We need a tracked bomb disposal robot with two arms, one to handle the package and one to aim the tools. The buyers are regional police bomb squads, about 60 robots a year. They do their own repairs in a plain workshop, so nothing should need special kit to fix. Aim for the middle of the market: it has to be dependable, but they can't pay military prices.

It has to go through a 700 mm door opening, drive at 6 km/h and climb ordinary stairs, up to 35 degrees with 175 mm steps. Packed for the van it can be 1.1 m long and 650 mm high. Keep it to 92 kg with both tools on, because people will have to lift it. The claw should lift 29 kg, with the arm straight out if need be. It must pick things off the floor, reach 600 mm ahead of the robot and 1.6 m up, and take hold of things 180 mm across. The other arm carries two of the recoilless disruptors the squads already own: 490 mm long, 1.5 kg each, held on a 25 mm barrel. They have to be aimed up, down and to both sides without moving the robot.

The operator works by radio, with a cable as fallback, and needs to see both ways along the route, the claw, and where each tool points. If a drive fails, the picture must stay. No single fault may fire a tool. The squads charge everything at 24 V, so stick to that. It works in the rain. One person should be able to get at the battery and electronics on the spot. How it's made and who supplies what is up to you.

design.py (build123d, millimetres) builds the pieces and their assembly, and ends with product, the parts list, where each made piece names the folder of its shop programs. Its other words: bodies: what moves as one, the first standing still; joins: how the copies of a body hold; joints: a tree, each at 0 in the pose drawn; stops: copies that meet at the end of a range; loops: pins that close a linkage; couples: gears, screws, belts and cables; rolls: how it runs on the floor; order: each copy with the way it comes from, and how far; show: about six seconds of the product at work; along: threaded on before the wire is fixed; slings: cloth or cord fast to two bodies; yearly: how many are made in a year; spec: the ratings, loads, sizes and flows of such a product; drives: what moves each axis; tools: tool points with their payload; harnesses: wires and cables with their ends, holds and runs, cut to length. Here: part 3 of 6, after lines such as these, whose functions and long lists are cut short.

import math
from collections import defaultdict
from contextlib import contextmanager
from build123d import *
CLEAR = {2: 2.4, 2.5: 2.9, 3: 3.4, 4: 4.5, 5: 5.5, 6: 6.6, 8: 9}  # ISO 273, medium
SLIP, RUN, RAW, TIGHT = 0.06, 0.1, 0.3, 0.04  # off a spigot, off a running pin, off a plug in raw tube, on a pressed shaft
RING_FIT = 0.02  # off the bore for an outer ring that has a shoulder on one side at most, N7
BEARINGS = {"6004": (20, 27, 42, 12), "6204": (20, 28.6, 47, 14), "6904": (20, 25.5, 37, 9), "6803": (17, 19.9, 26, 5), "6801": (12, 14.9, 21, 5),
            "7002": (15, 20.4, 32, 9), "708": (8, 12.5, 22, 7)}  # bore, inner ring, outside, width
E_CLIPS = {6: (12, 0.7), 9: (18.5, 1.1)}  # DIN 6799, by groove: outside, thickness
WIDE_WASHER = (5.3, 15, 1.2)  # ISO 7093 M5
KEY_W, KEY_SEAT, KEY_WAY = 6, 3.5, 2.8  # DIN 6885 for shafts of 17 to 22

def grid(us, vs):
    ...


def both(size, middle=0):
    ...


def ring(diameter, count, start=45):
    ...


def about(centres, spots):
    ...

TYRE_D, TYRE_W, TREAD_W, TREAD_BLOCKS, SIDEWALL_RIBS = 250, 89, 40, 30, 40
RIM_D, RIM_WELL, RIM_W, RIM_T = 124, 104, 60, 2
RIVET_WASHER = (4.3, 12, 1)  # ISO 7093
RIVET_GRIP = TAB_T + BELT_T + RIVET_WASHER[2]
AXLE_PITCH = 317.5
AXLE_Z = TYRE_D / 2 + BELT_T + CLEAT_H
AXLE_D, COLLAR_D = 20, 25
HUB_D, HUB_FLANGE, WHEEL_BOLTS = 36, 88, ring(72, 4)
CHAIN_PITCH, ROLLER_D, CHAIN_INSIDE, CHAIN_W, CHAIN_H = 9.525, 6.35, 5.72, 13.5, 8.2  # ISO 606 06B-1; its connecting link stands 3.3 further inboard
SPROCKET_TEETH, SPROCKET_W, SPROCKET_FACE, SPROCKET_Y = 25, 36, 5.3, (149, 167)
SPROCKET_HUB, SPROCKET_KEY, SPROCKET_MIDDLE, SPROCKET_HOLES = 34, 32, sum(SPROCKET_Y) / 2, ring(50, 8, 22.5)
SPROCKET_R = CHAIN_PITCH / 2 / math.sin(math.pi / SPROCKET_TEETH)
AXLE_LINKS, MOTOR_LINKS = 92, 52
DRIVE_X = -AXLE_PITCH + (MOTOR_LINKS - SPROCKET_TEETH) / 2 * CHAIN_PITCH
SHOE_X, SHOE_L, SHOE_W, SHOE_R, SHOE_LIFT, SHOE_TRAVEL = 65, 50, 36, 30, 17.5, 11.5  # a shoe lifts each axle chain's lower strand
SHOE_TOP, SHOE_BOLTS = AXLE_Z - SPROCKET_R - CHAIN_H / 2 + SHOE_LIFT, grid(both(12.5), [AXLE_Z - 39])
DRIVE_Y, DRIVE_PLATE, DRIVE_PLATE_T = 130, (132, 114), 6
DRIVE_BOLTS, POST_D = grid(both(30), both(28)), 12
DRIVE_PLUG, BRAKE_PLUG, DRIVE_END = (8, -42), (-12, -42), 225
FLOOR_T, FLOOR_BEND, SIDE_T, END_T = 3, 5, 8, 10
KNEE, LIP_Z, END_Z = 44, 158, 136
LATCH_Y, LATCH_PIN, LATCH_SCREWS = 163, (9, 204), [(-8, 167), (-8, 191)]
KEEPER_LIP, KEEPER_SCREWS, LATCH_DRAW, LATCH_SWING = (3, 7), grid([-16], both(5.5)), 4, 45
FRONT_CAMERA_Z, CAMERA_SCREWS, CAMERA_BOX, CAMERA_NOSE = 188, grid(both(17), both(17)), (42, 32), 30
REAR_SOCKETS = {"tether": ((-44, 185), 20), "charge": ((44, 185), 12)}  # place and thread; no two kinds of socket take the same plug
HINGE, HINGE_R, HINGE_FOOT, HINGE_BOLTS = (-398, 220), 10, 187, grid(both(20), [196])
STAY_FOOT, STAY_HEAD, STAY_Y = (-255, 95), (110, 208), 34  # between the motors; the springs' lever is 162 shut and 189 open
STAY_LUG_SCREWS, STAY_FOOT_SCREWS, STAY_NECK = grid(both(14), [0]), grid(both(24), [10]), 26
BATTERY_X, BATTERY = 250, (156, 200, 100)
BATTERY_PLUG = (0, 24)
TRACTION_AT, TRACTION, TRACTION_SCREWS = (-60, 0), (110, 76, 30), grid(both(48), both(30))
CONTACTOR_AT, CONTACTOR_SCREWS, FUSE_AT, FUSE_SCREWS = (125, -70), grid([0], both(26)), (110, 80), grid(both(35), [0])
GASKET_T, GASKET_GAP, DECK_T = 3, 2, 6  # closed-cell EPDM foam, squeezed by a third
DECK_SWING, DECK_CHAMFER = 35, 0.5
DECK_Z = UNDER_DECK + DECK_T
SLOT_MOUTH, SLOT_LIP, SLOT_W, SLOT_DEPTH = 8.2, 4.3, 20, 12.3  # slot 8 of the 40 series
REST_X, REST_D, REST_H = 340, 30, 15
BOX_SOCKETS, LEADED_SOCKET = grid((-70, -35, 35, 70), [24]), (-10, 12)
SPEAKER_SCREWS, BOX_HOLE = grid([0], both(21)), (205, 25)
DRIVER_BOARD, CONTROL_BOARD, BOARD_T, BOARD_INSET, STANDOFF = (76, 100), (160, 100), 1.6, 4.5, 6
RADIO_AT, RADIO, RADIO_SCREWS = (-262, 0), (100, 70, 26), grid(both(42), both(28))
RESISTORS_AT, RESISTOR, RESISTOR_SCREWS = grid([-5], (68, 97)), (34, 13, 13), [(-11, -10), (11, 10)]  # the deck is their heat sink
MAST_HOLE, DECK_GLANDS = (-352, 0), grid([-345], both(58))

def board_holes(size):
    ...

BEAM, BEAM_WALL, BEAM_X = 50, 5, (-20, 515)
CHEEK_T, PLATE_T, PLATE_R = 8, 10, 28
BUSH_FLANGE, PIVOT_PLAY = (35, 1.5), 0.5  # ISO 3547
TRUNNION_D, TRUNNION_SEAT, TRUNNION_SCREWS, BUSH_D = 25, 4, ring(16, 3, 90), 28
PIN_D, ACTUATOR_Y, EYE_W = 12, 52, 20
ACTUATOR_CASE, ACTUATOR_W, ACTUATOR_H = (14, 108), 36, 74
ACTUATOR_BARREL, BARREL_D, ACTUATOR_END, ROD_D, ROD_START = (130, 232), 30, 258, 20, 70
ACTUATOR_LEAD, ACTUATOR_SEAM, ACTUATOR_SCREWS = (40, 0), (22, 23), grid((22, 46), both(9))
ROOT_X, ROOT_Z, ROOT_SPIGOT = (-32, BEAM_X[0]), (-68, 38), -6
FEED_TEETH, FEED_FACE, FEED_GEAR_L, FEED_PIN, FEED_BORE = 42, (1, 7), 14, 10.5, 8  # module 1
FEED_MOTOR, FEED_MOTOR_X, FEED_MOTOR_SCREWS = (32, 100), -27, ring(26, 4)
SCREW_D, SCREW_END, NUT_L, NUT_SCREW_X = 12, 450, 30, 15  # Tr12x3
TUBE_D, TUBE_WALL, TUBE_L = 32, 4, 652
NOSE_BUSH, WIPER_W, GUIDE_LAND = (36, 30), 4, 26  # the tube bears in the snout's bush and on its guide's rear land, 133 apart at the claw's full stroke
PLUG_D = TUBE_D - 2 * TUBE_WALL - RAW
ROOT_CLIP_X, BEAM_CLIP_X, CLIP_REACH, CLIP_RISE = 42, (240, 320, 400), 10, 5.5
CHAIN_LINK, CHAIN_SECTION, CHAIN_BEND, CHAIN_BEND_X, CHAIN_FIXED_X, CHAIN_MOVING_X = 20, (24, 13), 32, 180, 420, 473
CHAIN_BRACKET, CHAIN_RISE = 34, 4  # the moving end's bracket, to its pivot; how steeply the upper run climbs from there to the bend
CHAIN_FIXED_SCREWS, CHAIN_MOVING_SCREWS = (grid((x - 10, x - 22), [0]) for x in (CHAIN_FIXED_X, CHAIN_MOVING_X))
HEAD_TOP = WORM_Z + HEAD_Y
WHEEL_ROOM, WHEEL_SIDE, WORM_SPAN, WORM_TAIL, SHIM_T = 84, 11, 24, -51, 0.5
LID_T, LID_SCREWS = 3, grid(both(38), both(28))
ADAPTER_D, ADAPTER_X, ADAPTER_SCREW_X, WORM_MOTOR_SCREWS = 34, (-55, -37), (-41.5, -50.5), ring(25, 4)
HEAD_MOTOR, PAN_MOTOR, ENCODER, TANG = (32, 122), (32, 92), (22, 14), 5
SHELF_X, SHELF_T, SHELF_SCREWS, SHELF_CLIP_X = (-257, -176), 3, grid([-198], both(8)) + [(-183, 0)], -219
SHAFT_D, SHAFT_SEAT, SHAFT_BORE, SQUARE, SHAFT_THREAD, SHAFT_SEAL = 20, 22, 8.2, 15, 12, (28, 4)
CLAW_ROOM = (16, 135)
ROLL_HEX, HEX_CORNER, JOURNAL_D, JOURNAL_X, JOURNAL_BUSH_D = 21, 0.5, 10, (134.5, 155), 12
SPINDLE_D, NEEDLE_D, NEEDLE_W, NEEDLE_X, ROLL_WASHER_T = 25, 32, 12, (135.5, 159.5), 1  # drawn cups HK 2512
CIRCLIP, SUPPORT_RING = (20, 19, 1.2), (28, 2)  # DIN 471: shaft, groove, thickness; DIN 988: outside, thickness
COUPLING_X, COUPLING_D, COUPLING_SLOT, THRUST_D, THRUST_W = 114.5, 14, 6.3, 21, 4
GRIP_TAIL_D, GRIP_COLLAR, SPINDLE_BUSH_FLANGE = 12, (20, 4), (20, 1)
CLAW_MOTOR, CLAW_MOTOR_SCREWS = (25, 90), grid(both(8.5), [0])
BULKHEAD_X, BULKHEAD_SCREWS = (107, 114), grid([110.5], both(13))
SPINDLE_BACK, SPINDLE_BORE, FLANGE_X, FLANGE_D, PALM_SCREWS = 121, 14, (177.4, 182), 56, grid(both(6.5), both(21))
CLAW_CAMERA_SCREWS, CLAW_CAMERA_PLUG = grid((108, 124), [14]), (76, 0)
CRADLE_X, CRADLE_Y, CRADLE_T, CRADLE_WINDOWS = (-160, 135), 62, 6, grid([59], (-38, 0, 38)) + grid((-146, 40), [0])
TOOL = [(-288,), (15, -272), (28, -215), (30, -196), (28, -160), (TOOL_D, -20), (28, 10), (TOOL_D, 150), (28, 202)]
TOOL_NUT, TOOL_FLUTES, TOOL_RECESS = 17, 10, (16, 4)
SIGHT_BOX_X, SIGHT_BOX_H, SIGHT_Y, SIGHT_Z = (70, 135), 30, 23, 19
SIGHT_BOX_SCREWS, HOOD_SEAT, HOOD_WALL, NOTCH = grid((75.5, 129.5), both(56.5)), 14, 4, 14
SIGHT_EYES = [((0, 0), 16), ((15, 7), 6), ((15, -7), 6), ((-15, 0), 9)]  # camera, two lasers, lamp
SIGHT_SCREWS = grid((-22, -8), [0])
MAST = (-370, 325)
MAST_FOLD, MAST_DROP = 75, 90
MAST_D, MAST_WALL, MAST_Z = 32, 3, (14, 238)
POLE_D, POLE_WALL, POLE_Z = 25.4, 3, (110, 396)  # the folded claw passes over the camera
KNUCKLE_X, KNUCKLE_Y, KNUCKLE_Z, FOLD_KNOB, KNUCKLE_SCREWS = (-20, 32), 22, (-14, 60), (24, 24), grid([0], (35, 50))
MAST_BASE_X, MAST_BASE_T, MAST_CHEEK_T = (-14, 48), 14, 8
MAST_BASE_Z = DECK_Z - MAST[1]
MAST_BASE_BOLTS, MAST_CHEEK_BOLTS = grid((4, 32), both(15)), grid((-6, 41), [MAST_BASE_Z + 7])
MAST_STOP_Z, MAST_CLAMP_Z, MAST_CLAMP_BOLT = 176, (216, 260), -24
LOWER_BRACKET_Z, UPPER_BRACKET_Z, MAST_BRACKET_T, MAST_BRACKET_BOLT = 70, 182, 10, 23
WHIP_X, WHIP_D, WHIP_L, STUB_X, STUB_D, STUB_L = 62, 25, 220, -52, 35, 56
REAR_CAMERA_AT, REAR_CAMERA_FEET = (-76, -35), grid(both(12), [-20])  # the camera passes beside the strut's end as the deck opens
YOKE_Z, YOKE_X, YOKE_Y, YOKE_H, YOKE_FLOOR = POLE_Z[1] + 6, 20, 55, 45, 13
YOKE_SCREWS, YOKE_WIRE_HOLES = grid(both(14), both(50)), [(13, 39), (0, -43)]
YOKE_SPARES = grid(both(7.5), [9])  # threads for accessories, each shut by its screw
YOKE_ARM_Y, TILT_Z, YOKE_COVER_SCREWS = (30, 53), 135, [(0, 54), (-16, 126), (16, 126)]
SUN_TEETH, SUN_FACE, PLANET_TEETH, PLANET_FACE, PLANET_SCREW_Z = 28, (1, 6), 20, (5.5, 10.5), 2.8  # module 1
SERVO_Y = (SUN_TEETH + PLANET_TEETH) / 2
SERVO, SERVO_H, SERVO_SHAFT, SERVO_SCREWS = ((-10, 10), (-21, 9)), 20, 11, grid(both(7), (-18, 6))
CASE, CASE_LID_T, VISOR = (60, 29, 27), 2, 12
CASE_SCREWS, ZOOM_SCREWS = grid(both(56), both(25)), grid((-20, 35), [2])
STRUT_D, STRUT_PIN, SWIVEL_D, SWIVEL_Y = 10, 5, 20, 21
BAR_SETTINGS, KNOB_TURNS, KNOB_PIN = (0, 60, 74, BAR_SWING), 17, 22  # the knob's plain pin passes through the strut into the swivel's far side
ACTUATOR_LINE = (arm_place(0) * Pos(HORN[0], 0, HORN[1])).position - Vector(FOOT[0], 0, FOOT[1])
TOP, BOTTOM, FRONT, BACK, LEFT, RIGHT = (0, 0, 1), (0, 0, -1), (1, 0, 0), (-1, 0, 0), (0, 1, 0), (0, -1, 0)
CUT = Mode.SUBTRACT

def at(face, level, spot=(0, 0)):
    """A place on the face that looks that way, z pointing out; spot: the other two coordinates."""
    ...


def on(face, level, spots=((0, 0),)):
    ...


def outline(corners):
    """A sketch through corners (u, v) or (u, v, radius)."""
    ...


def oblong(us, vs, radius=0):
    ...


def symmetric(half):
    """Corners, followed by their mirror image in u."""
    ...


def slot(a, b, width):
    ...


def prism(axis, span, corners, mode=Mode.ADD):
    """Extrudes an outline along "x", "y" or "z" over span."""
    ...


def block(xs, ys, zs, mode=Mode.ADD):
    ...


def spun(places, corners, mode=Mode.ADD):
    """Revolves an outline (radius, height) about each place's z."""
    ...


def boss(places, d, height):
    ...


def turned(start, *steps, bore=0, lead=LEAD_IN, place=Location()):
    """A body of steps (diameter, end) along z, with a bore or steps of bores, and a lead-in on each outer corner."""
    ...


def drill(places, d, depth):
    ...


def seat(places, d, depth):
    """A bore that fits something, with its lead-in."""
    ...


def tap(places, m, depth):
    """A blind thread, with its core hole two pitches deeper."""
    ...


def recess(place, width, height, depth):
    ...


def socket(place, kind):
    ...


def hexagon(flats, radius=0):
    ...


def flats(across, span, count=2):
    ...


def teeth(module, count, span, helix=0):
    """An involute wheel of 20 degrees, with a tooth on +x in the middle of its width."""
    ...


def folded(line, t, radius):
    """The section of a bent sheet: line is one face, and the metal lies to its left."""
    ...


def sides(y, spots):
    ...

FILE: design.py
# ================================================================ mast and camera head
def make_mast_base():
    with BuildPart() as part:
        block(MAST_BASE_X, both(KNUCKLE_Y), (MAST_BASE_Z, MAST_BASE_Z + MAST_BASE_T))
        seat(on(TOP, MAST_BASE_Z + MAST_BASE_T, [(MAST_HOLE[0] - MAST[0], 0)]), 18, MAST_BASE_T)
        block((MAST_BASE_X[0], MAST_HOLE[0] - MAST[0]), both(4.5), (MAST_BASE_Z, MAST_BASE_Z + 3), CUT)  # it drains the bore
        drill(on(BOTTOM, MAST_BASE_Z, MAST_BASE_BOLTS), 5, MAST_BASE_T)
        tap(sides(KNUCKLE_Y, MAST_CHEEK_BOLTS), 5, 10)
    return part.part


def make_mast_cheek():
    radius, start = math.hypot(*FOLD_KNOB), math.degrees(math.atan2(FOLD_KNOB[1], FOLD_KNOB[0]))
    with BuildPart() as part:
        prism("y", both(MAST_CHEEK_T / 2), [(MAST_BASE_X[0], MAST_BASE_Z + 0.3), (MAST_BASE_X[1], MAST_BASE_Z + 0.3), (MAST_BASE_X[1], 40, 30), (8, 40, 10), (MAST_BASE_X[0], 10, 14)])
        with BuildSketch(Plane.XZ):
            with BuildLine():
                arc = CenterArc((0, 0), radius, start, -MAST_FOLD)
            SlotArc(arc, 6.2)
        extrude(amount=MAST_CHEEK_T, both=True, mode=CUT)
        drill(on(LEFT, MAST_CHEEK_T / 2), 8.1, MAST_CHEEK_T)
        drill(on(LEFT, MAST_CHEEK_T / 2, MAST_CHEEK_BOLTS), CLEAR[5], MAST_CHEEK_T)
    return part.part


def make_mast_knuckle():
    side = KNUCKLE_Y - SLIP / 2
    with BuildPart() as part:
        prism("y", both(side), oblong(KNUCKLE_X, KNUCKLE_Z, 3))
        seat(on(TOP, KNUCKLE_Z[1]), MAST_D + RAW + RUN, KNUCKLE_Z[1] - MAST_Z[0])
        seat(on(BOTTOM, KNUCKLE_Z[0]), 22, MAST_Z[0] - KNUCKLE_Z[0])
        drill(sides(side, [(0, 0)]), 6, 13)
        tap(sides(side, [FOLD_KNOB]), 6, 16)
        drill(on(FRONT, KNUCKLE_X[1], KNUCKLE_SCREWS), 6, 18)
    return part.part


def make_mast_tube():
    with BuildPart() as part:
        turned(MAST_Z[0], (MAST_D, MAST_Z[1]), bore=MAST_D - 2 * MAST_WALL, lead=0)
        prism("x", (0, MAST_D), slot((0, MAST_STOP_Z - MAST_DROP + 0.1), (0, MAST_STOP_Z - 0.1), 5.2), CUT)
    return part.part


def make_mast_pole():
    with BuildPart() as part:
        turned(POLE_Z[0], (POLE_D, POLE_Z[1]), bore=POLE_D - 2 * POLE_WALL, lead=0)
        drill(on(FRONT, POLE_D / 2, [(0, MAST_STOP_Z)]), 5, 5)
        drill(on(FRONT, POLE_D / 2, [(0, POLE_Z[1] - 10)]), CLEAR[3], POLE_D)
    return part.part


MAST_CLAMP_SPOTS = grid([MAST_CLAMP_BOLT], both(11, MAST_Z[1]))


def make_mast_clamp():
    with BuildPart() as part:
        prism("z", MAST_CLAMP_Z, [(20, -20, 20), (20, 20, 20), (-10, 20, 10), (-18, 11, 5), (-32, 11, 2), (-32, -11, 2), (-18, -11, 5), (-10, -20, 10)])
        seat(on(BOTTOM, MAST_CLAMP_Z[0]), MAST_D, MAST_Z[1] - MAST_CLAMP_Z[0])
        seat(on(TOP, MAST_CLAMP_Z[1]), POLE_D, MAST_CLAMP_Z[1] - MAST_Z[1])
        block((-32, 0), both(2.1), MAST_CLAMP_Z, CUT)
        drill(on(LEFT, 12, MAST_CLAMP_SPOTS), CLEAR[6], 12)
        drill(on(RIGHT, -12, MAST_CLAMP_SPOTS), 6, 12)
    return part.part


def mast_collar(corners):
    """A plate that a screw across its slit clamps on the mast."""
    prism("z", (0, MAST_BRACKET_T), corners + [(22, 14, 5), (12, 17, 3.5), (12, 30, 2), (-12, 30, 2), (-12, 17, 3.5), (-22, 14, 5)])
    seat(on(TOP, MAST_BRACKET_T), MAST_D, MAST_BRACKET_T)
    block(both(1.6), (0, 30), (0, MAST_BRACKET_T), CUT)
    drill(on(FRONT, 12, [(MAST_BRACKET_BOLT, MAST_BRACKET_T / 2)]), CLEAR[4], 12)
    drill(on(BACK, -12, [(MAST_BRACKET_BOLT, MAST_BRACKET_T / 2)]), 4, 12)


REAR_CAMERA_SPOTS = [(REAR_CAMERA_AT[0] - depth, REAR_CAMERA_AT[1] + y) for y, depth in REAR_CAMERA_FEET]


def make_lower_bracket():
    x, y = REAR_CAMERA_AT
    with BuildPart() as part:
        mast_collar([(x + 4, y + 20, 5), (x + 4, y - 20, 5), (x + 34, y - 20, 5), (-16, -23, 8), (16, -23, 10), (28, -14, 8), (WHIP_X + 14, -14, 13), (WHIP_X + 14, 14, 13)])
        drill(on(TOP, MAST_BRACKET_T, [(WHIP_X, 0)]), 16, MAST_BRACKET_T)
        drill(on(TOP, MAST_BRACKET_T, REAR_CAMERA_SPOTS), CLEAR[3], MAST_BRACKET_T)
    return part.part


def make_upper_bracket():
    with BuildPart() as part:
        mast_collar([(STUB_X - 18, 18, 16), (STUB_X - 18, -18, 16), (22, -22, 20)])
        drill(on(TOP, MAST_BRACKET_T, [(STUB_X, 0)]), 16, MAST_BRACKET_T)
    return part.part


def make_pan_spindle():
    plug = POLE_D - 2 * POLE_WALL - RAW
    with BuildPart() as part:
        turned(-26, (plug, -6), (30, -1), (19.5, 0), (BEARINGS["6803"][0], YOKE_FLOOR + 13), bore=[(10, 8), (12.5, YOKE_FLOOR + 13)])
        drill(on(FRONT, plug / 2, [(0, -16)]), 3, plug)
    return part.part


def make_pan_gear():
    with BuildPart() as part:
        turned(0, (19.5, 1), (25, 13), lead=0)
        teeth(1, SUN_TEETH, SUN_FACE)
        seat(on(TOP, 13), BEARINGS["6803"][0] + SLIP, 13)
        drill(on(BACK, -12.5, [(0, 9.5)]), 3, 6)
    return part.part


def make_pan_pinion():
    with BuildPart() as part:
        turned(0, (14, PLANET_FACE[1]), lead=0)
        teeth(1, PLANET_TEETH, PLANET_FACE)
        seat(on(BOTTOM, 0), 6, PLANET_FACE[1])
        drill(on(LEFT, 7, [(0, PLANET_SCREW_Z)]), 3, 5)
    return part.part


def make_yoke_base():
    outside, width = BEARINGS["6803"][2:]
    with BuildPart() as part:
        prism("z", (0, YOKE_H), oblong(both(YOKE_X), both(YOKE_Y), 2))
        prism("z", (YOKE_FLOOR, YOKE_H), oblong(both(YOKE_X - 3), both(YOKE_Y - 9), 5.5), CUT)
        seat(on(TOP, YOKE_FLOOR) + on(BOTTOM, 0), outside - RING_FIT, width)
        drill(on(BOTTOM, 0), outside - 3, YOKE_FLOOR)
        drill(on(BOTTOM, 0, YOKE_SCREWS), CLEAR[3], YOKE_H)
        drill(on(BOTTOM, 0, YOKE_SCREWS), 6.2, 24)
        tap(sides(YOKE_Y, YOKE_SPARES), 3, 13)
        spun(sides(YOKE_Y, YOKE_SPARES), [(0, 0), (1.12 * 3, 0), (0, -1.12 * 3)], CUT)  # flush heads: the mast folds past the claw
        drill(on(BACK, -YOKE_X, [(0, YOKE_FLOOR + 9.5)]), 4, 3)  # plugged; the key reaches the pan gear's set screw here
    return part.part


def make_yoke_lid():
    with BuildPart() as part:
        prism("z", (0, LID_T), oblong(both(YOKE_X), both(YOKE_Y), 2))
        drill(on(TOP, LID_T, YOKE_SCREWS), CLEAR[3], LID_T)
        drill(on(TOP, LID_T, [(x, SERVO_Y - y) for x, y in SERVO_SCREWS if y > 0]), CLEAR[2.5], LID_T)
        drill(on(TOP, LID_T, YOKE_WIRE_HOLES), 6.5, LID_T)
        drill(on(TOP, LID_T), CLEAR[2.5], LID_T)
    return part.part


YOKE_ARM = [(-YOKE_X, YOKE_H + LID_T), (YOKE_X, YOKE_H + LID_T), (YOKE_X, TILT_Z + 18, 16), (-YOKE_X, TILT_Z + 18, 16)]


def yoke_arm(side, wall, bore):
    inner, outer = (side * y for y in YOKE_ARM_Y)
    face, sole = (0, side, 0), YOKE_H + LID_T
    with BuildPart() as part:
        prism("y", (inner, outer), YOKE_ARM)
        prism("y", (inner + side * wall, outer), symmetric([(17, sole + 12, 3.5), (17, 104, 3.5), (12, 112, 3.5), (12, TILT_Z + 13, 3.5)]), CUT)
        seat(on((0, -side, 0), inner, [(0, TILT_Z)]), bore, min(wall, BEARINGS["6801"][3]))
        drill(on((0, -side, 0), inner, [(0, TILT_Z)]), bore - 4, wall)
        tap(on(face, outer, YOKE_COVER_SCREWS), 3, 7.5)
        tap(on(BOTTOM, sole, [s for s in YOKE_SCREWS if s[1] * side > 0]), 3, 7.5)
        drill(on(BOTTOM, sole, [s for s in YOKE_WIRE_HOLES if s[1] * side > 0]), 6.5, 16)
    return part.part


def make_servo_arm():
    return yoke_arm(1, 3, 7)


def make_bearing_arm():
    return yoke_arm(-1, 7, BEARINGS["6801"][2] - RING_FIT)


TILT_SERVO_SPOTS = about([(0, TILT_Z)], SERVO_SCREWS)


def yoke_cover(servo_screws):
    with BuildPart() as part:
        prism("y", (0, YOKE_Y - YOKE_ARM_Y[1]), [(c[0], max(c[1], YOKE_H + LID_T + 0.3), *c[2:]) for c in YOKE_ARM])
        drill(on(RIGHT, 0, YOKE_COVER_SCREWS), CLEAR[3], 2)
        if servo_screws:
            drill(on(RIGHT, 0, servo_screws), CLEAR[2.5], 2)
    return part.part


def make_servo_cover():
    return yoke_cover(TILT_SERVO_SPOTS)


def make_arm_cover():
    return yoke_cover([])


def make_camera_case():
    x, y, z = CASE
    with BuildPart() as part:
        prism("z", both(z), oblong(both(x), both(y), 3))
        prism("z", (3 - z, z), oblong(both(x - 6), (4 - y, y - 7), 6.5), CUT)
        seat(on(FRONT, x), 38, 2)
        drill(on(FRONT, x), 30, 8)
        seat(on(RIGHT, -y), 12, 4)
        prism("y", (y - 7, y), slot((-2.3, 0), (2.3, 0), 4.05), CUT)
        tap(on(TOP, z, CASE_SCREWS), 3, 7.5)
        drill(on(BOTTOM, -z, ZOOM_SCREWS), CLEAR[3], 3)
    return part.part


def make_camera_visor():
    with BuildPart() as part:
        prism("z", (0, CASE_LID_T), oblong((-CASE[0], CASE[0] + VISOR), both(CASE[1]), 3))
        drill(on(TOP, CASE_LID_T, CASE_SCREWS), CLEAR[3], CASE_LID_T)
    return part.part


def make_tilt_trunnion():
    with BuildPart() as part:
        turned(-4, (12 + TIGHT, 0), (14.5, 1), (12, 6), bore=8.2)
    return part.part


def board(size):
    with BuildPart() as part:
        block(both(size[0] / 2), both(size[1] / 2), (0, BOARD_T))
        drill(on(TOP, BOARD_T, board_holes(size)), 3.2, BOARD_T)
    return part.part


def make_driver_board():
    return board(DRIVER_BOARD)


def make_arm_board():
    return board(DRIVER_BOARD)


def make_control_board():
    return board(CONTROL_BOARD)


# ================================================================ standard parts
SCREW_HEADS = {"Cap": {3: 5.5, 4: 7, 5: 8.5, 6: 10, 8: 13}, "Button": {2.5: 4.7, 3: 5.7, 4: 7.6, 5: 9.5, 6: 10.5, 8: 14}}
SCREW_KEYS = {"Cap": {3: 2.5, 4: 3, 5: 4, 6: 5, 8: 6}, "Button": {2.5: 1.5, 3: 2, 4: 2.5, 5: 3, 6: 4, 8: 5}}
NUTS = {"M4": (4, 7, 5), "M12x1": (12, 18, 6), "M12x1.5": (12, 17, 5), "M16x1.5": (16, 24, 8)}  # thread, flats, height


def make_screw(kind, m, length):
    shank = [(0, -length), (0.4 * m, -length), (m / 2, 0.1 * m - length)]
    with BuildPart() as part:
        if kind == "Cap":
            r, top, key = SCREW_HEADS[kind][m] / 2, m, SCREW_KEYS[kind][m]
            spun(on(TOP, 0), shank + [(m / 2, 0), (r, 0), (r, 0.9 * m), (0.9 * r, top), (0, top)])
        elif kind == "Button":
            r, top, key = SCREW_HEADS[kind][m] / 2, 0.55 * m, SCREW_KEYS[kind][m]
            spun(on(TOP, 0), shank + [(m / 2, 0), (r, 0), (r, 0.1 * m), (0.78 * r, 0.36 * m), (0.45 * r, top), (0, top)])
        elif kind == "Sunk":
            top, key = 0, SCREW_KEYS["Button"][m]
            spun(on(TOP, 0), shank + [(m / 2, -0.62 * m), (1.12 * m, 0), (0, 0)])
        elif kind == "Set":
            top, key = 0, m / 2
            spun(on(TOP, 0), shank + [(m / 2, 0), (0, 0)])
        else:
            key = 0
            spun(on(TOP, 0), shank + [(m / 2, 0), (0, 0)])
            prism("z", (0, 5.3), hexagon(13))
        if key:
            prism("z", (top - 0.4 * m, top), hexagon(key), CUT)
    return part.part


def make_nut(size):
    m, across, height = NUTS[size]
    with BuildPart() as part:
        prism("z", (0, height), hexagon(across))
        drill(on(TOP, height), m, height)
    return part.part


def sleeve(bore, d, length):
    with BuildPart() as part:
        turned(0, (d, length), bore=bore, lead=0)
    return part.part


def make_ring(size, which):
    bore, inner, outside, width = BEARINGS[size]
    return sleeve(bore, inner, width) if which == "inner" else sleeve(inner + 0.6, outside, width)


def make_grooved_pin(d, length):
    with BuildPart() as part:
        turned(0, (d, length), lead=d / 10)  # three swaged grooves raise ridges that bite into the hole
    return part.part


def make_spring_pin(d, length):
    with BuildPart() as part:
        turned(0, (d, length), bore=0.6 * d, lead=0)
        block((0, d), both(d / 10), (0, length), CUT)
    return part.part


def make_e_clip(groove):
    d, t = E_CLIPS[groove]
    with BuildPart() as part:
        turned(0, (d, t), bore=groove, lead=0)
        block((0, d), both(0.44 * groove), (0, t), CUT)
    return part.part


def make_key(length):
    with BuildPart() as part:
        prism("x", (0, KEY_W), oblong(both(KEY_W / 2), both(length / 2), KEY_W / 2))
    return part.part


def make_track_rivet():
    grip = RIVET_GRIP
    with BuildPart() as part:
        spun(on(TOP, 0), [(0, 2.4), (2, 1.9), (3.5, 0), (2, 0), (2, -grip), (3.5, -grip), (2, -grip - 1.9), (0, -grip - 2.4)])
    return part.part


def make_rivet_washer():
    return sleeve(*RIVET_WASHER)


def make_shoe_washer():
    return sleeve(8.4, 24, 2)


def make_wide_washer():
    return sleeve(*WIDE_WASHER)

def lip_ring(bore, d, width):
    with BuildPart() as part:
        spun(on(TOP, 0), [(bore / 2, 1), (bore / 2 + 1, 1), (bore / 2 + 1.2, width - 1.5), (d / 2 - 1.2, width - 1.5), (d / 2 - 1.2, 0), (d / 2, 0), (d / 2, width), (bore / 2 + 0.5, width)])
    return part.part


def make_axle_seal():
    return lip_ring(COLLAR_D, BEARINGS["6004"][2], 7)


def make_shaft_seal():
    return lip_ring(SHAFT_D, *SHAFT_SEAL)


def make_roll_seal():
    return lip_ring(SPINDLE_D, NEEDLE_D, SHAFT_SEAL[1])


def make_worm_shim():
    return sleeve(22, BEARINGS["7002"][2], SHIM_T)


def make_wiper():
    return lip_ring(TUBE_D, TUBE_D + 8, WIPER_W)


def flanged_bush(bore, d, length, flange, t):
    with BuildPart() as part:
        turned(-length, (d, 0), (flange, t), bore=bore, lead=0)
    return part.part


def make_pivot_bush():
    return flanged_bush(TRUNNION_D + 0.04, BUSH_D, CHEEK_T - 0.5, *BUSH_FLANGE)


def make_nose_bush():
    return sleeve(TUBE_D + RUN, *NOSE_BUSH)


def make_spindle_bush():
    return flanged_bush(GRIP_TAIL_D + SLIP, SPINDLE_BORE, 11, *SPINDLE_BUSH_FLANGE)


def make_pinion_bush():
    return sleeve(JOURNAL_D + SLIP, JOURNAL_BUSH_D, JOURNAL_X[1] - CLAW_ROOM[1])


def make_thrust_bearing():
    return sleeve(8 + SLIP, THRUST_D, THRUST_W)


def make_needle_bearing():
    return sleeve(SPINDLE_D + TIGHT, NEEDLE_D, NEEDLE_W)


def make_roll_washer():
    return sleeve(SPINDLE_D + 0.2, 35, ROLL_WASHER_T)


def make_circlip():
    d, groove, t = CIRCLIP
    with BuildPart() as part:
        turned(0, (d + 3.5, t), bore=groove, lead=0)
        prism("z", (0, t), oblong((d / 2, d / 2 + 3.5), both(4.5), 1))
        block((0, d), both(1), (0, t), CUT)
        drill(on(TOP, t, grid([d / 2 + 1.6], both(2.7))), 1.7, t)
    return part.part


def make_support_ring():
    return sleeve(CIRCLIP[0] + RUN, *SUPPORT_RING)


def make_core_plug():
    with BuildPart() as part:
        turned(-5, (JOURNAL_BUSH_D + 0.1, 0), bore=[(0, -4), (JOURNAL_BUSH_D - 2, 0)], lead=0)
    return part.part


def make_breather():
    with BuildPart() as part:
        turned(-10, (12, 0), (16, 7), lead=1)
        prism("z", (0, 4), hexagon(17))
    return part.part


def make_grommet():
    with BuildPart() as part:
        turned(-DECK_T - 2, (20.5, -DECK_T), (18, 0), (23, 2), bore=12)
    return part.part


def make_lead_seal():
    with BuildPart() as part:
        block(both(HOOD_WALL / 2), both(NOTCH / 2), (0, NOTCH))
        for x in both(HOOD_WALL / 2 + 0.75):
            block(both(0.75, x), both(NOTCH / 2 + 2), (0, NOTCH + 2))
        drill(on(FRONT, NOTCH / 2, [(0, NOTCH / 2)]), 5.5, NOTCH)
    return part.part


def make_shoulder_screw(length):
    with BuildPart() as part:
        turned(-length - 9.5, (6, -length), (7.97, 0), (13, 5.5), lead=0.3)
        prism("z", (2.5, 5.5), hexagon(4), CUT)
    return part.part


def make_stand_off():
    with BuildPart() as part:
        prism("z", (0, STANDOFF), hexagon(5.5))
        boss(on(BOTTOM, 0), 3, 5)
        drill(on(TOP, STANDOFF), 3, 5)
    return part.part


def make_slot_nut():
    with BuildPart() as part:
        prism("x", both(10), symmetric([(3.9, -1.5), (3.9, -SLOT_LIP), (7, -SLOT_LIP), (7, -8), (5, -10.5)]))
        drill(on(TOP, 0), 6, 12)
    return part.part


def make_tow_eye():
    with BuildPart() as part:
        turned(-13, (8, 0), (20, 6))
        with Locations(Pos(0, 0, 18) * Rot(90, 0, 0)):
            Torus(14, 4)
    return part.part


def knob(d, m, length):
    with BuildPart() as part:
        turned(-length, (m, 0), (12, 10), (d, 20), lead=1)
        drill(on(TOP, 20, ring(1.25 * d, 5)), 0.48 * d, 10)
    return part.part


def make_star_knob():
    return knob(36, 6, 22)


def make_small_knob():
    return knob(25, 5, 16)


def make_strut_knob():
    thread = SWIVEL_Y - KNOB_PIN / 2
    with BuildPart() as part:
        add(knob(25, 6, thread))
        turned(-thread - KNOB_PIN, (STRUT_PIN - RUN, 2 - thread))
    return part.part


def make_strut_end():
    with BuildPart() as part:
        turned(-6, (5, 0), (24, 14), lead=0.5)
    return part.part


def make_arm_rest():
    with BuildPart() as part:
        turned(-10, (6, 0), (REST_D, REST_H), lead=1)
    return part.part


def make_head_buffer():
    with BuildPart() as part:
        spun(on(TOP, 0), [(0, -4), (2, -4), (2, 0), (12, 0), (12, 10, 5), (0, 10)])
    return part.part


def make_gland(m, seal):
    with BuildPart() as part:
        turned(-8, (m, 5.5), (m + 4.5, m + 9), lead=1)
        prism("z", (0, 3.5), hexagon(m + 3))
        drill(on(BOTTOM, -8), seal, 40)  # the seal, drawn tight
    return part.part


def make_cable_clip(bore):
    with BuildPart() as part:
        block(both(5), (-5, CLIP_REACH), (0, 1.5))
        boss(on(FRONT, -5, [(CLIP_REACH, CLIP_RISE)]), 2 * CLIP_RISE - 0.2, 10)
        drill(on(FRONT, 5, [(CLIP_REACH, CLIP_RISE)]), bore, 10)
        drill(on(TOP, 1.5), CLEAR[4], 1.5)
    return part.part


def make_tie_mount():
    with BuildPart() as part:
        block(both(6.5), both(6.5), (0, 1.2))
        block(both(4), both(3), (1.2, 4))
        block(both(2), both(3), (1.2, 2.8), CUT)
    return part.part


# ================================================================ bought units, by their outsides
def make_tyre():
    crown = TYRE_D / 2
    half = [(crown, TREAD_W / 2, 10), (crown - 9, 35, 8), (102, TYRE_W / 2, 24), (82, TYRE_W / 2, 24), (70, 37, 8), (RIM_D / 2, RIM_W / 2), (RIM_WELL / 2, RIM_W / 2)]
    with BuildPart() as part:
        spun(on(TOP, 0), half + [(c[0], -c[1], *c[2:]) for c in half[::-1]])
        for side in (-1, 1):
            with Locations((0, 0, side * (TREAD_W / 2 + 10))), PolarLocations(crown - 4, TREAD_BLOCKS, 6 + 3 * side):
                Box(20, 6, 24, mode=CUT)
            with Locations((0, 0, side * TYRE_W / 2)), PolarLocations(92, SIDEWALL_RIBS):
                Box(14, 7, 2.4, mode=CUT)
        spun(on(TOP, 0), oblong((RIM_WELL / 2 + 4, crown - 18), both(26), 22), CUT)
    return part.part


def make_split_rim():
    well, side = RIM_WELL / 2, RIM_W / 2
    half = [(HUB_D / 2 + 0.1, RIM_T), (well - RIM_T, RIM_T, 4), (well - RIM_T, side + RIM_T, 2), (RIM_D / 2 - 3, side + RIM_T), (RIM_D / 2 - 2, side + 6),
            (RIM_D / 2, side + 6), (RIM_D / 2, side), (well, side)]
    with BuildPart() as part:
        spun(on(TOP, 0), half + [(c[0], -c[1], *c[2:]) for c in half[::-1]])
        drill(on(TOP, RIM_T, WHEEL_BOLTS), CLEAR[8], 2 * RIM_T)
    return part.part


def chain_loop(xs, shoe, out=0):
    """A line so far outside the pins, round the sprockets at xs and, with shoe, over the rear shoe."""
    r, bend = SPROCKET_R + out, SHOE_R + CHAIN_H / 2
    if not shoe:
        return oblong((xs[0] - r, xs[1] + r), both(r), r)
    drop = SHOE_TOP - SHOE_R - AXLE_Z
    a, b = (math.atan2(drop, abs(x + SHOE_X)) + math.asin((SPROCKET_R + bend) / math.hypot(drop, x + SHOE_X)) for x in xs)
    run = (r / math.cos(a) - r / math.cos(b) + (xs[1] - xs[0]) * math.tan(b)) / (math.tan(a) + math.tan(b))
    return [(xs[0] - r, -r * math.tan(math.pi / 4 + a / 2), r), (xs[0] + run, run * math.tan(a) - r / math.cos(a), bend - out),
            (xs[1] + r, -r * math.tan(math.pi / 4 + b / 2), r), (xs[1] + r, r, r), (xs[0] - r, r, r)]


def roller_chain(xs, links, shoe):
    """The upper strand's pins lie at whole pitches from the middle axle."""
    # The link plates run as two bands, and only the rollers that lie in the sprockets are drawn
    path = outline(chain_loop(xs, shoe)).outer_wire()
    first = path.param_at_point((round(sum(xs) / 2 / CHAIN_PITCH) * CHAIN_PITCH, SPROCKET_R, 0))
    pins = [path @ ((first + k / links) % 1) for k in range(links)]
    with BuildPart() as part:
        for side in (-1, 1):
            plates = (side * CHAIN_INSIDE / 2, side * CHAIN_W / 2)
            prism("z", plates, chain_loop(xs, shoe, CHAIN_H / 2))
            prism("z", plates, chain_loop(xs, shoe, -CHAIN_H / 2), CUT)
        boss(on(TOP, -CHAIN_INSIDE / 2, [(pin.X, pin.Y) for pin in pins if not xs[0] < pin.X < xs[1]]), ROLLER_D, CHAIN_INSIDE)
    return part.part


def make_axle_chain():
    return roller_chain((-AXLE_PITCH, 0), AXLE_LINKS, shoe=True)


def make_motor_chain():
    return roller_chain((-AXLE_PITCH, DRIVE_X), MOTOR_LINKS, shoe=False)


def make_drive_gearmotor():
    with BuildPart() as part:
        prism("z", (-82, 0), oblong(both(43), both(41), 12))
        turned(43, (78, 185), (66, DRIVE_END), lead=2, place=at(FRONT, 0, (0, DRIVE_PLUG[1])))
        drill(on(TOP, 0), COLLAR_D + 0.2, 30)
        drill(on(TOP, 0, DRIVE_BOLTS), 6, 14)
        socket(at(FRONT, DRIVE_END, DRIVE_PLUG), "XT60")
        socket(at(FRONT, DRIVE_END, BRAKE_PLUG), "JST XH 2")
    return part.part


def make_drive_shaft():
    shoulder = SPROCKET_Y[0] - SPROCKET_W / 2 - DRIVE_Y
    with BuildPart() as part:
        turned(-30, (COLLAR_D, shoulder), (AXLE_D, shoulder + SPROCKET_W - 0.5))
        prism("x", (0, AXLE_D / 2 + KEY_W - KEY_SEAT), oblong(both(KEY_W / 2), both(SPROCKET_KEY / 2, shoulder + SPROCKET_W / 2), KEY_W / 2))
        drill(on(TOP, shoulder + SPROCKET_W), 8, 18)
    return part.part


def make_battery():
    x, y, z = BATTERY
    with BuildPart() as part:
        prism("z", (0, z), oblong(both(x / 2), both(y / 2), 6))
        socket(at(BACK, -x / 2, BATTERY_PLUG), "SB50")
    return part.part


TRACTION_TERMINALS = {"left": (TOP, TRACTION[2], (46, 24)), "right": (TOP, TRACTION[2], (46, -24))}
TRACTION_PLUG = (-40, 0)
STUDS = {"contactor": {"in": (0, 12), "out": (0, -12)}, "traction": {"plus": (48, -8), "minus": (48, 8)},
         "fuse block": dict(zip(("ground", "in", "deck ground", "arms", "deck", "drive", "arms in"), grid(range(-42, 43, 14), [0])))}
STUD_Z = {"contactor": 52, "traction": TRACTION[2], "fuse block": 22}
COIL_PLUG = (0, 30)


def studded(name, screws):
    boss(on(TOP, STUD_Z[name], STUDS[name].values()), 5, 10)
    drill(on(BOTTOM, 0, screws), 4, 8)


def make_traction_controller():
    x, y, z = TRACTION
    with BuildPart() as part:
        block(both(x / 2), both(y / 2), (0, z))
        for k in range(-3, 4):
            block((-28, 36), both(2.5, 10 * k), (14, z), CUT)
        for terminal in TRACTION_TERMINALS.values():
            socket(at(*terminal), "XT60")
        socket(at(TOP, z, TRACTION_PLUG), "JST XH 2")
        studded("traction", TRACTION_SCREWS)
    return part.part


def make_contactor():
    with BuildPart() as part:
        boss(on(TOP, 0), 40, STUD_Z["contactor"])
        block((-24, 0), both(7), both(6, COIL_PLUG[1]))
        socket(at(BACK, -24, COIL_PLUG), "JST XH 2")
        prism("z", (0, 8), oblong(both(12), both(32), 6))
        studded("contactor", CONTACTOR_SCREWS)
    return part.part


def make_fuse_block():
    with BuildPart() as part:
        prism("z", (0, STUD_Z["fuse block"]), oblong(both(49), both(10), 3))
        studded("fuse block", FUSE_SCREWS)
    return part.part


RADIO_PLUGS = dict(zip(("left sight", "claw camera", "right sight", "rear camera", "front camera", "zoom camera"), grid((-20, 0, 20), both(14))))
RADIO_LINK, RADIO_AERIALS, RADIO_VIDEO = (22, 13), grid(both(22), [13]), (-10, 0)


def make_radio_unit():
    x, y, z = RADIO
    with BuildPart() as part:
        prism("z", (0, z), oblong(both(x / 2), both(y / 2), 4))
        drill(on(BOTTOM, 0, RADIO_SCREWS), 4, 10)
        for place in on(TOP, z, RADIO_PLUGS.values()):
            socket(place, "JST PH 4")
        socket(at(TOP, z, RADIO_VIDEO), "JST PH 2")
        socket(at(FRONT, x / 2, RADIO_LINK), "JST XH 6")
        boss(on(BACK, -x / 2, RADIO_AERIALS), 6.3, 4)
    return part.part


def make_outlet_resistor():
    length, width, height = RESISTOR
    with BuildPart() as part:
        block(both(length / 2), both(width / 2), (0, height))
        block(both(length / 2), both(width / 2 + 7), (0, 2.5))
        drill(on(TOP, 2.5, RESISTOR_SCREWS), CLEAR[3], 2.5)
    return part.part


CAMERA_PLUG = at(BOTTOM, -CAMERA_BOX[1], (0, 10))


def make_drive_camera():
    size, depth = CAMERA_BOX
    with BuildPart() as part:
        prism("z", (-depth, 0), oblong(both(size / 2), both(size / 2), 3))
        turned(0, (CAMERA_NOSE, END_T))
        drill(on(TOP, END_T), 12, 2)
        drill(on(TOP, END_T, ring(21, 8)), 4, 1)
        drill(on(TOP, 0, CAMERA_SCREWS) + on(RIGHT, -size / 2, REAR_CAMERA_FEET), 3, 9)
        socket(CAMERA_PLUG, "JST PH 4")
    return part.part


def capped_socket(m):
    with BuildPart() as part:
        turned(-14, (m, 0), (m + 7, 3), (m + 3, 14))
    return part.part


def make_panel_socket():
    return capped_socket(16)


def make_tether_socket():
    return capped_socket(REAR_SOCKETS["tether"][1])


def make_charge_socket():
    return capped_socket(REAR_SOCKETS["charge"][1])


def leaded_socket(depth):
    back, mouth = LEADED_SOCKET
    with BuildPart() as part:
        turned(back, (12, 0), (15, mouth))
        prism("z", (0, 3), hexagon(17))
        spun(on(TOP, mouth), oblong((4, 6), (-depth, 0)), CUT)
    return part.part


def make_actuator_socket():
    return leaded_socket(9)  # IEC 61076-2-111, M12 power


def make_joint_socket():
    return leaded_socket(10)


def make_latch_base():
    x, z = LATCH_PIN
    with BuildPart() as part:
        block((0, 2), both(13), (LIP_Z + 2, z + 6))
        prism("y", both(3.5), [(0, LIP_Z + 2), (8, LIP_Z + 2), (8, LIP_Z - 22), (12, LIP_Z - 22), (x + 6, z - 20), (x + 6, z + LATCH_DRAW + 6, 5), (0, z + LATCH_DRAW + 6)])
        prism("y", both(4), slot(LATCH_PIN, (x, z + LATCH_DRAW), 4.1), CUT)
        drill(on(FRONT, 2, LATCH_SCREWS + [(-y, height) for y, height in LATCH_SCREWS]), CLEAR[4], 2)
    return part.part


def make_latch_hook():
    (x, z), nose, top = LATCH_PIN, -KEEPER_LIP[0] - RUN, DECK_Z + KEEPER_LIP[1]
    with BuildPart() as part:
        prism("y", both(11), [(x - 4, z - 4, 3), (x + 4, z - 4, 3), (x + 4, top + 3, 6), (nose - 3, top + 3, 3), (nose - 3, top - 3.5), (nose, top - 3.5), (nose, top), (x - 4, top, 1)])
        block((0, 20), both(3.7), (z - 5, z + 12), CUT)
        boss(on(LEFT, -11, [LATCH_PIN]), 4, 22)
    return part.part


def make_latch_keeper():
    t, height = KEEPER_LIP
    with BuildPart() as part:
        prism("y", both(11), [(-22, 0), (0, 0), (0, height), (-t, height), (-t, 2, 1), (-22, 2)])
        drill(on(TOP, 2, KEEPER_SCREWS), CLEAR[4], 2)
    return part.part


STAY_L = math.dist(STAY_FOOT, STAY_HEAD)
STAY_GUIDE = STAY_L - STAY_NECK - 16
STAY_STROKE = ((Vector(STAY_HEAD) - Vector(HINGE)).rotate(Axis.Z, DECK_SWING + 0.5) + Vector(HINGE) - Vector(STAY_FOOT)).length - STAY_L


def stay_eye(z):
    turned(-7.8, (16, 7.8), place=at(LEFT, 0, (0, z)))
    drill(on(LEFT, 8, [(0, z)]), 8.1, 16)


def make_stay_tube():
    with BuildPart() as part:
        turned(4, (10, STAY_NECK), (18, STAY_L - STAY_NECK), bore=[(0, STAY_NECK + 10), (15.2, STAY_GUIDE), (8.2, STAY_L - STAY_NECK)], lead=0)
        stay_eye(0)
    return part.part


def make_stay_rod():
    with BuildPart() as part:
        turned(STAY_GUIDE - STAY_STROKE - 12, (15, STAY_GUIDE - STAY_STROKE), (8, STAY_L), lead=0)
        stay_eye(STAY_L)
    return part.part


def make_stop_button():
    with BuildPart() as part:
        turned(-22, (16, 0), (24, 4), (12, 10), (30, 20), lead=1.5)
    return part.part


def make_power_switch():
    with BuildPart() as part:
        turned(-22, (16, 0), (20, 2), (14, 3))
    return part.part


def make_key_switch():
    with BuildPart() as part:
        turned(-22, (16, 0), (20, 3), (12, 4))
        recess(at(TOP, 4), 7, 1.5, 4)
    return part.part


def make_speaker():
    with BuildPart() as part:
        prism("z", (0, 5), oblong(both(17), both(25), 8))
        boss(on(TOP, 5), 26, 12)
        drill(on(TOP, 5, SPEAKER_SCREWS), 3, 5)
    return part.part


def make_actuator_case():
    half = ACTUATOR_W / 2
    with BuildPart() as part:
        prism("z", ACTUATOR_CASE, oblong((-half, ACTUATOR_H - half), both(half), 14))
        chamfer(part.edges().group_by(Axis.Z)[-1] + part.edges().group_by(Axis.Z)[0], 3)
        block((-half, ACTUATOR_H), both(half), ACTUATOR_SEAM, CUT)
        prism("z", ACTUATOR_SEAM, oblong((1 - half, ACTUATOR_H - half - 1), both(half - 1), 13))
        boss(on(BOTTOM, ACTUATOR_CASE[0], ACTUATOR_SCREWS), 5.5, 1.5)
        turned(ACTUATOR_CASE[1] - 4, (ACTUATOR_W - 1, ACTUATOR_BARREL[0]), lead=1.5)
        prism("y", both(EYE_W / 2), [(-11, -11, 11), (11, -11, 11), (11, ACTUATOR_CASE[0]), (-11, ACTUATOR_CASE[0])])
        boss(on(BOTTOM, ACTUATOR_CASE[0], [ACTUATOR_LEAD]), 10, 6)
        drill(on(LEFT, EYE_W / 2), PIN_D, EYE_W)
        drill(on(TOP, ACTUATOR_BARREL[0]), ROD_D + 0.2, ACTUATOR_BARREL[0] - ROD_START)
    return part.part


def make_actuator_barrel():
    with BuildPart() as part:
        turned(ACTUATOR_BARREL[0], (BARREL_D, ACTUATOR_BARREL[1]), bore=ROD_D + 0.2, lead=0)
    return part.part


def make_actuator_collar():
    with BuildPart() as part:
        turned(ACTUATOR_BARREL[1], (BARREL_D + 3, ACTUATOR_END), bore=ROD_D + 0.2, lead=1)
    return part.part


def make_actuator_rod():
    with BuildPart() as part:
        turned(ROD_START, (ROD_D, ACTUATOR_LINE.length + 12), lead=1)
        drill(on(LEFT, ROD_D / 2, [(0, ACTUATOR_LINE.length)]), PIN_D, ROD_D)
    return part.part


def motor_socket(size):
    """In the encoder's back; on the claw's motors, in its side."""
    return at(FRONT, 3, (0, ENCODER[1] / 2 - size[1])) if size == CLAW_MOTOR else at(BOTTOM, -size[1], (4, 0)) * Rot(0, 0, 90)


def gearmotor(size, screws, shaft, plug):
    d, length = size
    with BuildPart() as part:
        turned(-length, (ENCODER[0], ENCODER[1] - length), (d - 1, -0.4 * length), (d, 0))
        drill(on(TOP, 0), shaft + 0.1, 10)
        drill(on(TOP, 0, screws), 3, 8)
        recess(motor_socket(size) * Pos(0, 0, d), d, ENCODER[1], d)
        socket(motor_socket(size), plug)
    return part.part


def make_feed_gearmotor():
    return gearmotor(FEED_MOTOR, FEED_MOTOR_SCREWS, 8, "Micro-Fit 2x3")


def make_head_gearmotor():
    return gearmotor(HEAD_MOTOR, WORM_MOTOR_SCREWS, 10, "Micro-Fit 2x3")


def make_turret_gearmotor():
    return gearmotor(PAN_MOTOR, WORM_MOTOR_SCREWS, 10, "JST PH 6")


def make_claw_gearmotor():
    return gearmotor(CLAW_MOTOR, CLAW_MOTOR_SCREWS, 8, "DF11 2x3")


def make_feed_motor_shaft():
    face = FEED_MOTOR_X - ROOT_X[0]
    with BuildPart() as part:
        turned(-10, (8, face + FEED_GEAR_L))
        drill(on(FRONT, 4, [(0, face + FEED_PIN)]), 3, 8)
    return part.part


def flatted_shaft(d, length, across, start):
    with BuildPart() as part:
        turned(-10, (d, length))
        flats(across, (start, length))
    return part.part


def make_head_motor_shaft():
    return flatted_shaft(10, 14, TANG, 3.8)


def make_turret_motor_shaft():
    return flatted_shaft(10, 13, TANG, 3.8)


def make_claw_motor_shaft():
    reach = COUPLING_X - BULKHEAD_X[0]
    return flatted_shaft(8, reach + 6, TANG, reach - 0.5)


def make_servo_shaft():
    return flatted_shaft(6, SERVO_SHAFT, 4, 1)


SERVO_PLUGS = at(RIGHT, SERVO[1][0], (0, -9)), at(LEFT, SERVO[1][1], (6, -9))


def make_servo():
    with BuildPart() as part:
        prism("z", (-SERVO_H, 0), oblong(*SERVO, 2))
        drill(on(TOP, 0), 6.1, 10)
        drill(on(BOTTOM, -SERVO_H, SERVO_SCREWS), 2.5, 7)
        socket(SERVO_PLUGS[0], "JST GH 3")
        socket(SERVO_PLUGS[1], "JST GH 3")
    return part.part


def make_lead_screw():
    with BuildPart() as part:
        turned(ROOT_X[0] - FEED_GEAR_L, (8, ROOT_SPIGOT), (SCREW_D, SCREW_END))
        drill(on(FRONT, 4, [(0, ROOT_X[0] - FEED_PIN)]), 3, 8)
    return part.part


def make_lead_nut():
    with BuildPart() as part:
        turned(ROOT_SPIGOT, (TUBE_D - 1, 0), (PLUG_D, NUT_L), bore=[(23, ROOT_SPIGOT + 1), (SCREW_D + 0.2, NUT_L)])
        drill(on(LEFT, PLUG_D / 2, [(0, NUT_SCREW_X)]), 4, PLUG_D)
    return part.part


def make_energy_chain():
    """Its links bend one way only, so the straight upper run carries itself from the bend to the bracket's pivot."""
    width, height = CHAIN_SECTION
    back, shelf, pivot = CHAIN_BEND_X - CHAIN_BEND - height / 2, HEAD_TOP + SHELF_T, CHAIN_MOVING_X - CHAIN_BRACKET
    crown = shelf + height + (pivot - back) * math.tan(math.radians(CHAIN_RISE))
    line = [(CHAIN_MOVING_X, shelf + height), (pivot, shelf + height), (back, crown), (back, BEAM / 2), (CHAIN_FIXED_X, BEAM / 2)]
    outer = CHAIN_BEND + height / 2
    with BuildLine(Plane.XZ) as skin:
        FilletPolyline(*line, radius=outer)
    path = skin.wire()
    with BuildPart() as channel:
        prism("y", both(width / 2 - 2), folded(line, height - 1.5, outer - height + 1.5))
        prism("y", both(width / 2 - 2), folded(line, 1.5, outer - 1.5), CUT)
    with BuildPart() as part:
        prism("y", both(width / 2), folded(line, height, outer - height))
        add(channel.part, mode=CUT)
        joints = [run / path.length for run in range(CHAIN_LINK, int(path.length) - CHAIN_LINK, CHAIN_LINK)]
        with Locations(*[Plane(path @ u, x_dir=LEFT, z_dir=path % u) for u in joints]):
            Box(width, 2 * (height - 5), 3, mode=CUT)
        boss(sides(width / 2, [(pivot + 4, shelf + height / 2)]), 7, 0.8)
        ends = on(TOP, shelf + height, CHAIN_MOVING_SCREWS) + on(TOP, BEAM / 2 + height, CHAIN_FIXED_SCREWS)
        drill(ends, CLEAR[4], height)
        drill(ends, 9, 3)
    return part.part


def make_claw_camera():
    with BuildPart() as part:
        prism("z", both(20), [(64, 0), (134, 0), (134, 22, 2), (104, 22, 3), (64, 8, 2)])
        drill(on(FRONT, 134, [(11, 0)]), 13, 2)
        drill(on(FRONT, 134, grid([11], both(13))), 6, 1)
        drill(on(RIGHT, 0, CLAW_CAMERA_SCREWS), 3, 8)
        drill(on(RIGHT, 0, [CLAW_CAMERA_PLUG]), 14, 5)
        socket(at(RIGHT, 5, CLAW_CAMERA_PLUG), "JST GH 4")
    return part.part


def make_sight_module():
    top = CRADLE_T + SIGHT_BOX_H - 4 - SIGHT_Z
    with BuildPart() as part:
        block((-28, 0), both(21), (-11, top))
        for spot, d in SIGHT_EYES:
            boss(on(FRONT, 0, [spot]), d, 4)
        drill(on(TOP, top, SIGHT_SCREWS), 3, 8)
        socket(at(BACK, -28), "JST PH 4")
    return part.part


def make_disruptor():
    """A bought tool: only its outline is drawn, solid."""
    with BuildPart() as part:
        turned(TOOL[0][0], *TOOL[1:], lead=1.5)
        prism("z", (TOOL[0][0] + 6, TOOL[1][1]), hexagon(TOOL_NUT))
        drill(on(TOP, TOOL[3][1], ring(TOOL[3][0] + 3.5, TOOL_FLUTES, 0)), 5, TOOL[3][1] - TOOL[2][1])
        drill(on(TOP, TOOL[-1][1]), *TOOL_RECESS)
    return part.part


def aerial(*steps):
    with BuildPart() as part:
        turned(-24, (10, -12), (16, 0), *steps, lead=1.5)
    return part.part


def make_whip_antenna():
    return aerial((WHIP_D + 3, 65), (WHIP_D - 4, WHIP_L - 18), (WHIP_D, WHIP_L))


def make_stub_antenna():
    return aerial((STUB_D, STUB_L))


def make_slip_ring():
    with BuildPart() as part:
        turned(8, (12.4, YOKE_FLOOR + 13), bore=[(0, 16), (5.6, YOKE_FLOOR + 13)], lead=0)
    return part.part


def make_slip_ring_rotor():
    with BuildPart() as part:
        turned(16, (5.5, YOKE_H), lead=0)
        drill(on(TOP, YOKE_H), 2.5, 7)
    return part.part


def make_zoom_camera():
    with BuildPart() as part:
        block((-30, 44), (-16, 20), (3 - CASE[2], 20))
        boss(on(FRONT, 44), 29, 9)
        drill(on(BOTTOM, 3 - CASE[2], ZOOM_SCREWS), 3, 7)
        socket(at(BACK, -30), "JST GH 4")
    return part.part


def make_camera_window():
    return sleeve(0, 37.6, 2)


# ================================================================ where each copy sits, and the order of assembly
places, bodies = defaultdict(list), {"hull": []}
joins, joints, stops, loops, couples, drives, tools, wheels, slings = [], [], [], [], [], [], [], [], []
order, groups = [], []
benches = [order]
named, frames = {}, {}  # the copies and frames that the wiring refers to
OUTSIDE = 400  # a travel that takes a piece clear of its sub-assembly


def numbers(vector):
    return [round(c, 4) for c in vector]


class Frame:
    """A sub-assembly's place in the product, and the body that its pieces belong to."""

    def __init__(self, place, body):
        self.place, self.body = place, body

    def sub(self, place=Location(), body=None):
        return Frame(self.place * place, body or self.body)

    def point(self, x=0, y=0, z=0):
        return numbers((self.place * Pos(x, y, z)).position)

    def way(self, vector):
        return [round(c, 7) for c in (self.place * Pos(*vector)).position - self.place.position]

    def add(self, piece, place=Location(), body=None):
        places[piece].append(self.place * place)
        name = f"{piece}-{len(places[piece])}"
        bodies.setdefault(body or self.body, []).append(name)
        return name

    def step(self, names, *moves, travel=OUTSIDE):
        """One move is the way that the copies come from; several are their path, from their place outward."""
        how = {"from": self.way(moves[0]), "travel": travel} if len(moves) == 1 else {"path": [self.way(m) for m in moves]}
        benches[-1].append({"put": names, **how})

    def put(self, piece, place, *moves, body=None, travel=OUTSIDE):
        """Without a move, the piece comes in along its own z."""
        name = self.add(piece, place, body)
        (self if moves else self.sub(place)).step([name], *moves or [TOP], travel=travel)
        return name

    def each(self, piece, spots, *moves):
        return [self.put(piece, place, *moves) for place in spots]

    def screws(self, kind, m, length, spots, then=None):
        """then: the way out of a hollow, once a screw has left its hole."""
        # Every screw goes in with medium threadlocker, which also seals those that pass through a wall
        names, rows = [], defaultdict(list)
        for place in spots:
            names.append(self.add(f"{kind} screw M{m}x{length}", place))
            rows[tuple(Frame(place, None).way(TOP))].append(names[-1])
        for way, row in rows.items():
            self.step(row, *([Vector(way) * (length + 2), Vector(then) * OUTSIDE] if then else [way]))
        return names

    def bearing(self, size, place, inner_body, outer_body=None):
        return [self.add(f"Bearing {size} inner", place, inner_body), self.add(f"Bearing {size} outer", place, outer_body)]

    def pin(self, piece, groove, place, grip):
        self.put(piece, place)
        self.sub(place).put(f"E clip {groove}", Pos(0, 0, -grip - E_CLIPS[groove][1]), (-24, 0, 0), (0, 0, -OUTSIDE))

    def clip(self, loom, place, length=6):
        name = self.put("Cable clip" if loom == "turret" else "Narrow cable clip", place)
        self.screws("Button", 4, length, [place * Pos(0, 0, 1.5)])
        return {"by": name, "at": self.sub(place).point(0, CLIP_REACH, CLIP_RISE), "along": self.sub(place).way(FRONT)}

    def tie(self, key, host, place):
        name = self.put("Tie mount", place, *([self.sub(place).way((0, 0, 10)), (0, 0, OUTSIDE)] if self.body == "hull" else []))
        joins.append([name, host, "glue"])
        named[key] = {"tie": name, "at": self.sub(place).point(0, 0, 7.5), "along": self.sub(place).way(FRONT)}

    def gland(self, m, place, kind=""):
        return {"by": self.put(f"Gland M{m}{kind}", place), "at": self.sub(place).point(0, 0, m / 2), "along": self.sub(place).way(TOP)}

    def joint(self, name, kind, moves, axis, spot=(0, 0, 0), **more):
        joints.append({"name": name, "type": kind, "on": self.body, "moves": moves, "at": self.point(*spot), "axis": self.way(axis), **more})

    @contextmanager
    def aside(self, name, *moves, travel=OUTSIDE, in_place=None):
        """What is put inside is built on the bench, and goes in as one."""
        benches.append([])
        yield
        groups.append({"group": name, "steps": benches.pop()})
        if in_place:
            benches[-1].append({"put": ["@" + name], "in_place": in_place})
        else:
            self.step(["@" + name], *moves, travel=travel)

    def unit(self, key, fixed, moving, place, body, turn=0):
        """A motor: its case and its shaft, in one step."""
        pair = [self.add(fixed, place), self.add(moving, place * Rot(0, 0, turn), body)]
        self.sub(place).step(pair, BOTTOM)
        named[key], frames[key] = pair[0], self.sub(place)
        return pair

    def device(self, key, piece, place, *moves):
        named[key], frames[key] = self.put(piece, place, *moves), self.sub(place)
        return named[key]


def pressed(rings, shaft, housing):
    joins.extend([[rings[0], shaft, "press"], [rings[1], housing, "press"]])  # seats k6 and H7, with retaining compound on the outer ring


def drive(joint, by, rated, peak, speed, brake=True, **more):  # only the two wheel motors have a brake; on the arms it is a self-locking worm or screw
    drives.append({"joint": joint, "by": by, "rated": rated, "peak": peak, "speed": speed, "brake": brake, **more})


HERE = Location()
hull, deck = Frame(HERE, "hull"), Frame(HERE, "deck")
SIDES = {"right": -1, "left": 1}
UP = (0, 0, OUTSIDE)
LATCHED, UNLOCKED = {"deck": 0}, {"bar knob": 360 * KNOB_TURNS}
UNLATCHED = {f"{name} latch.{move}": end for name in SIDES for move, end in (("slide", LATCH_DRAW), ("turn", LATCH_SWING))}
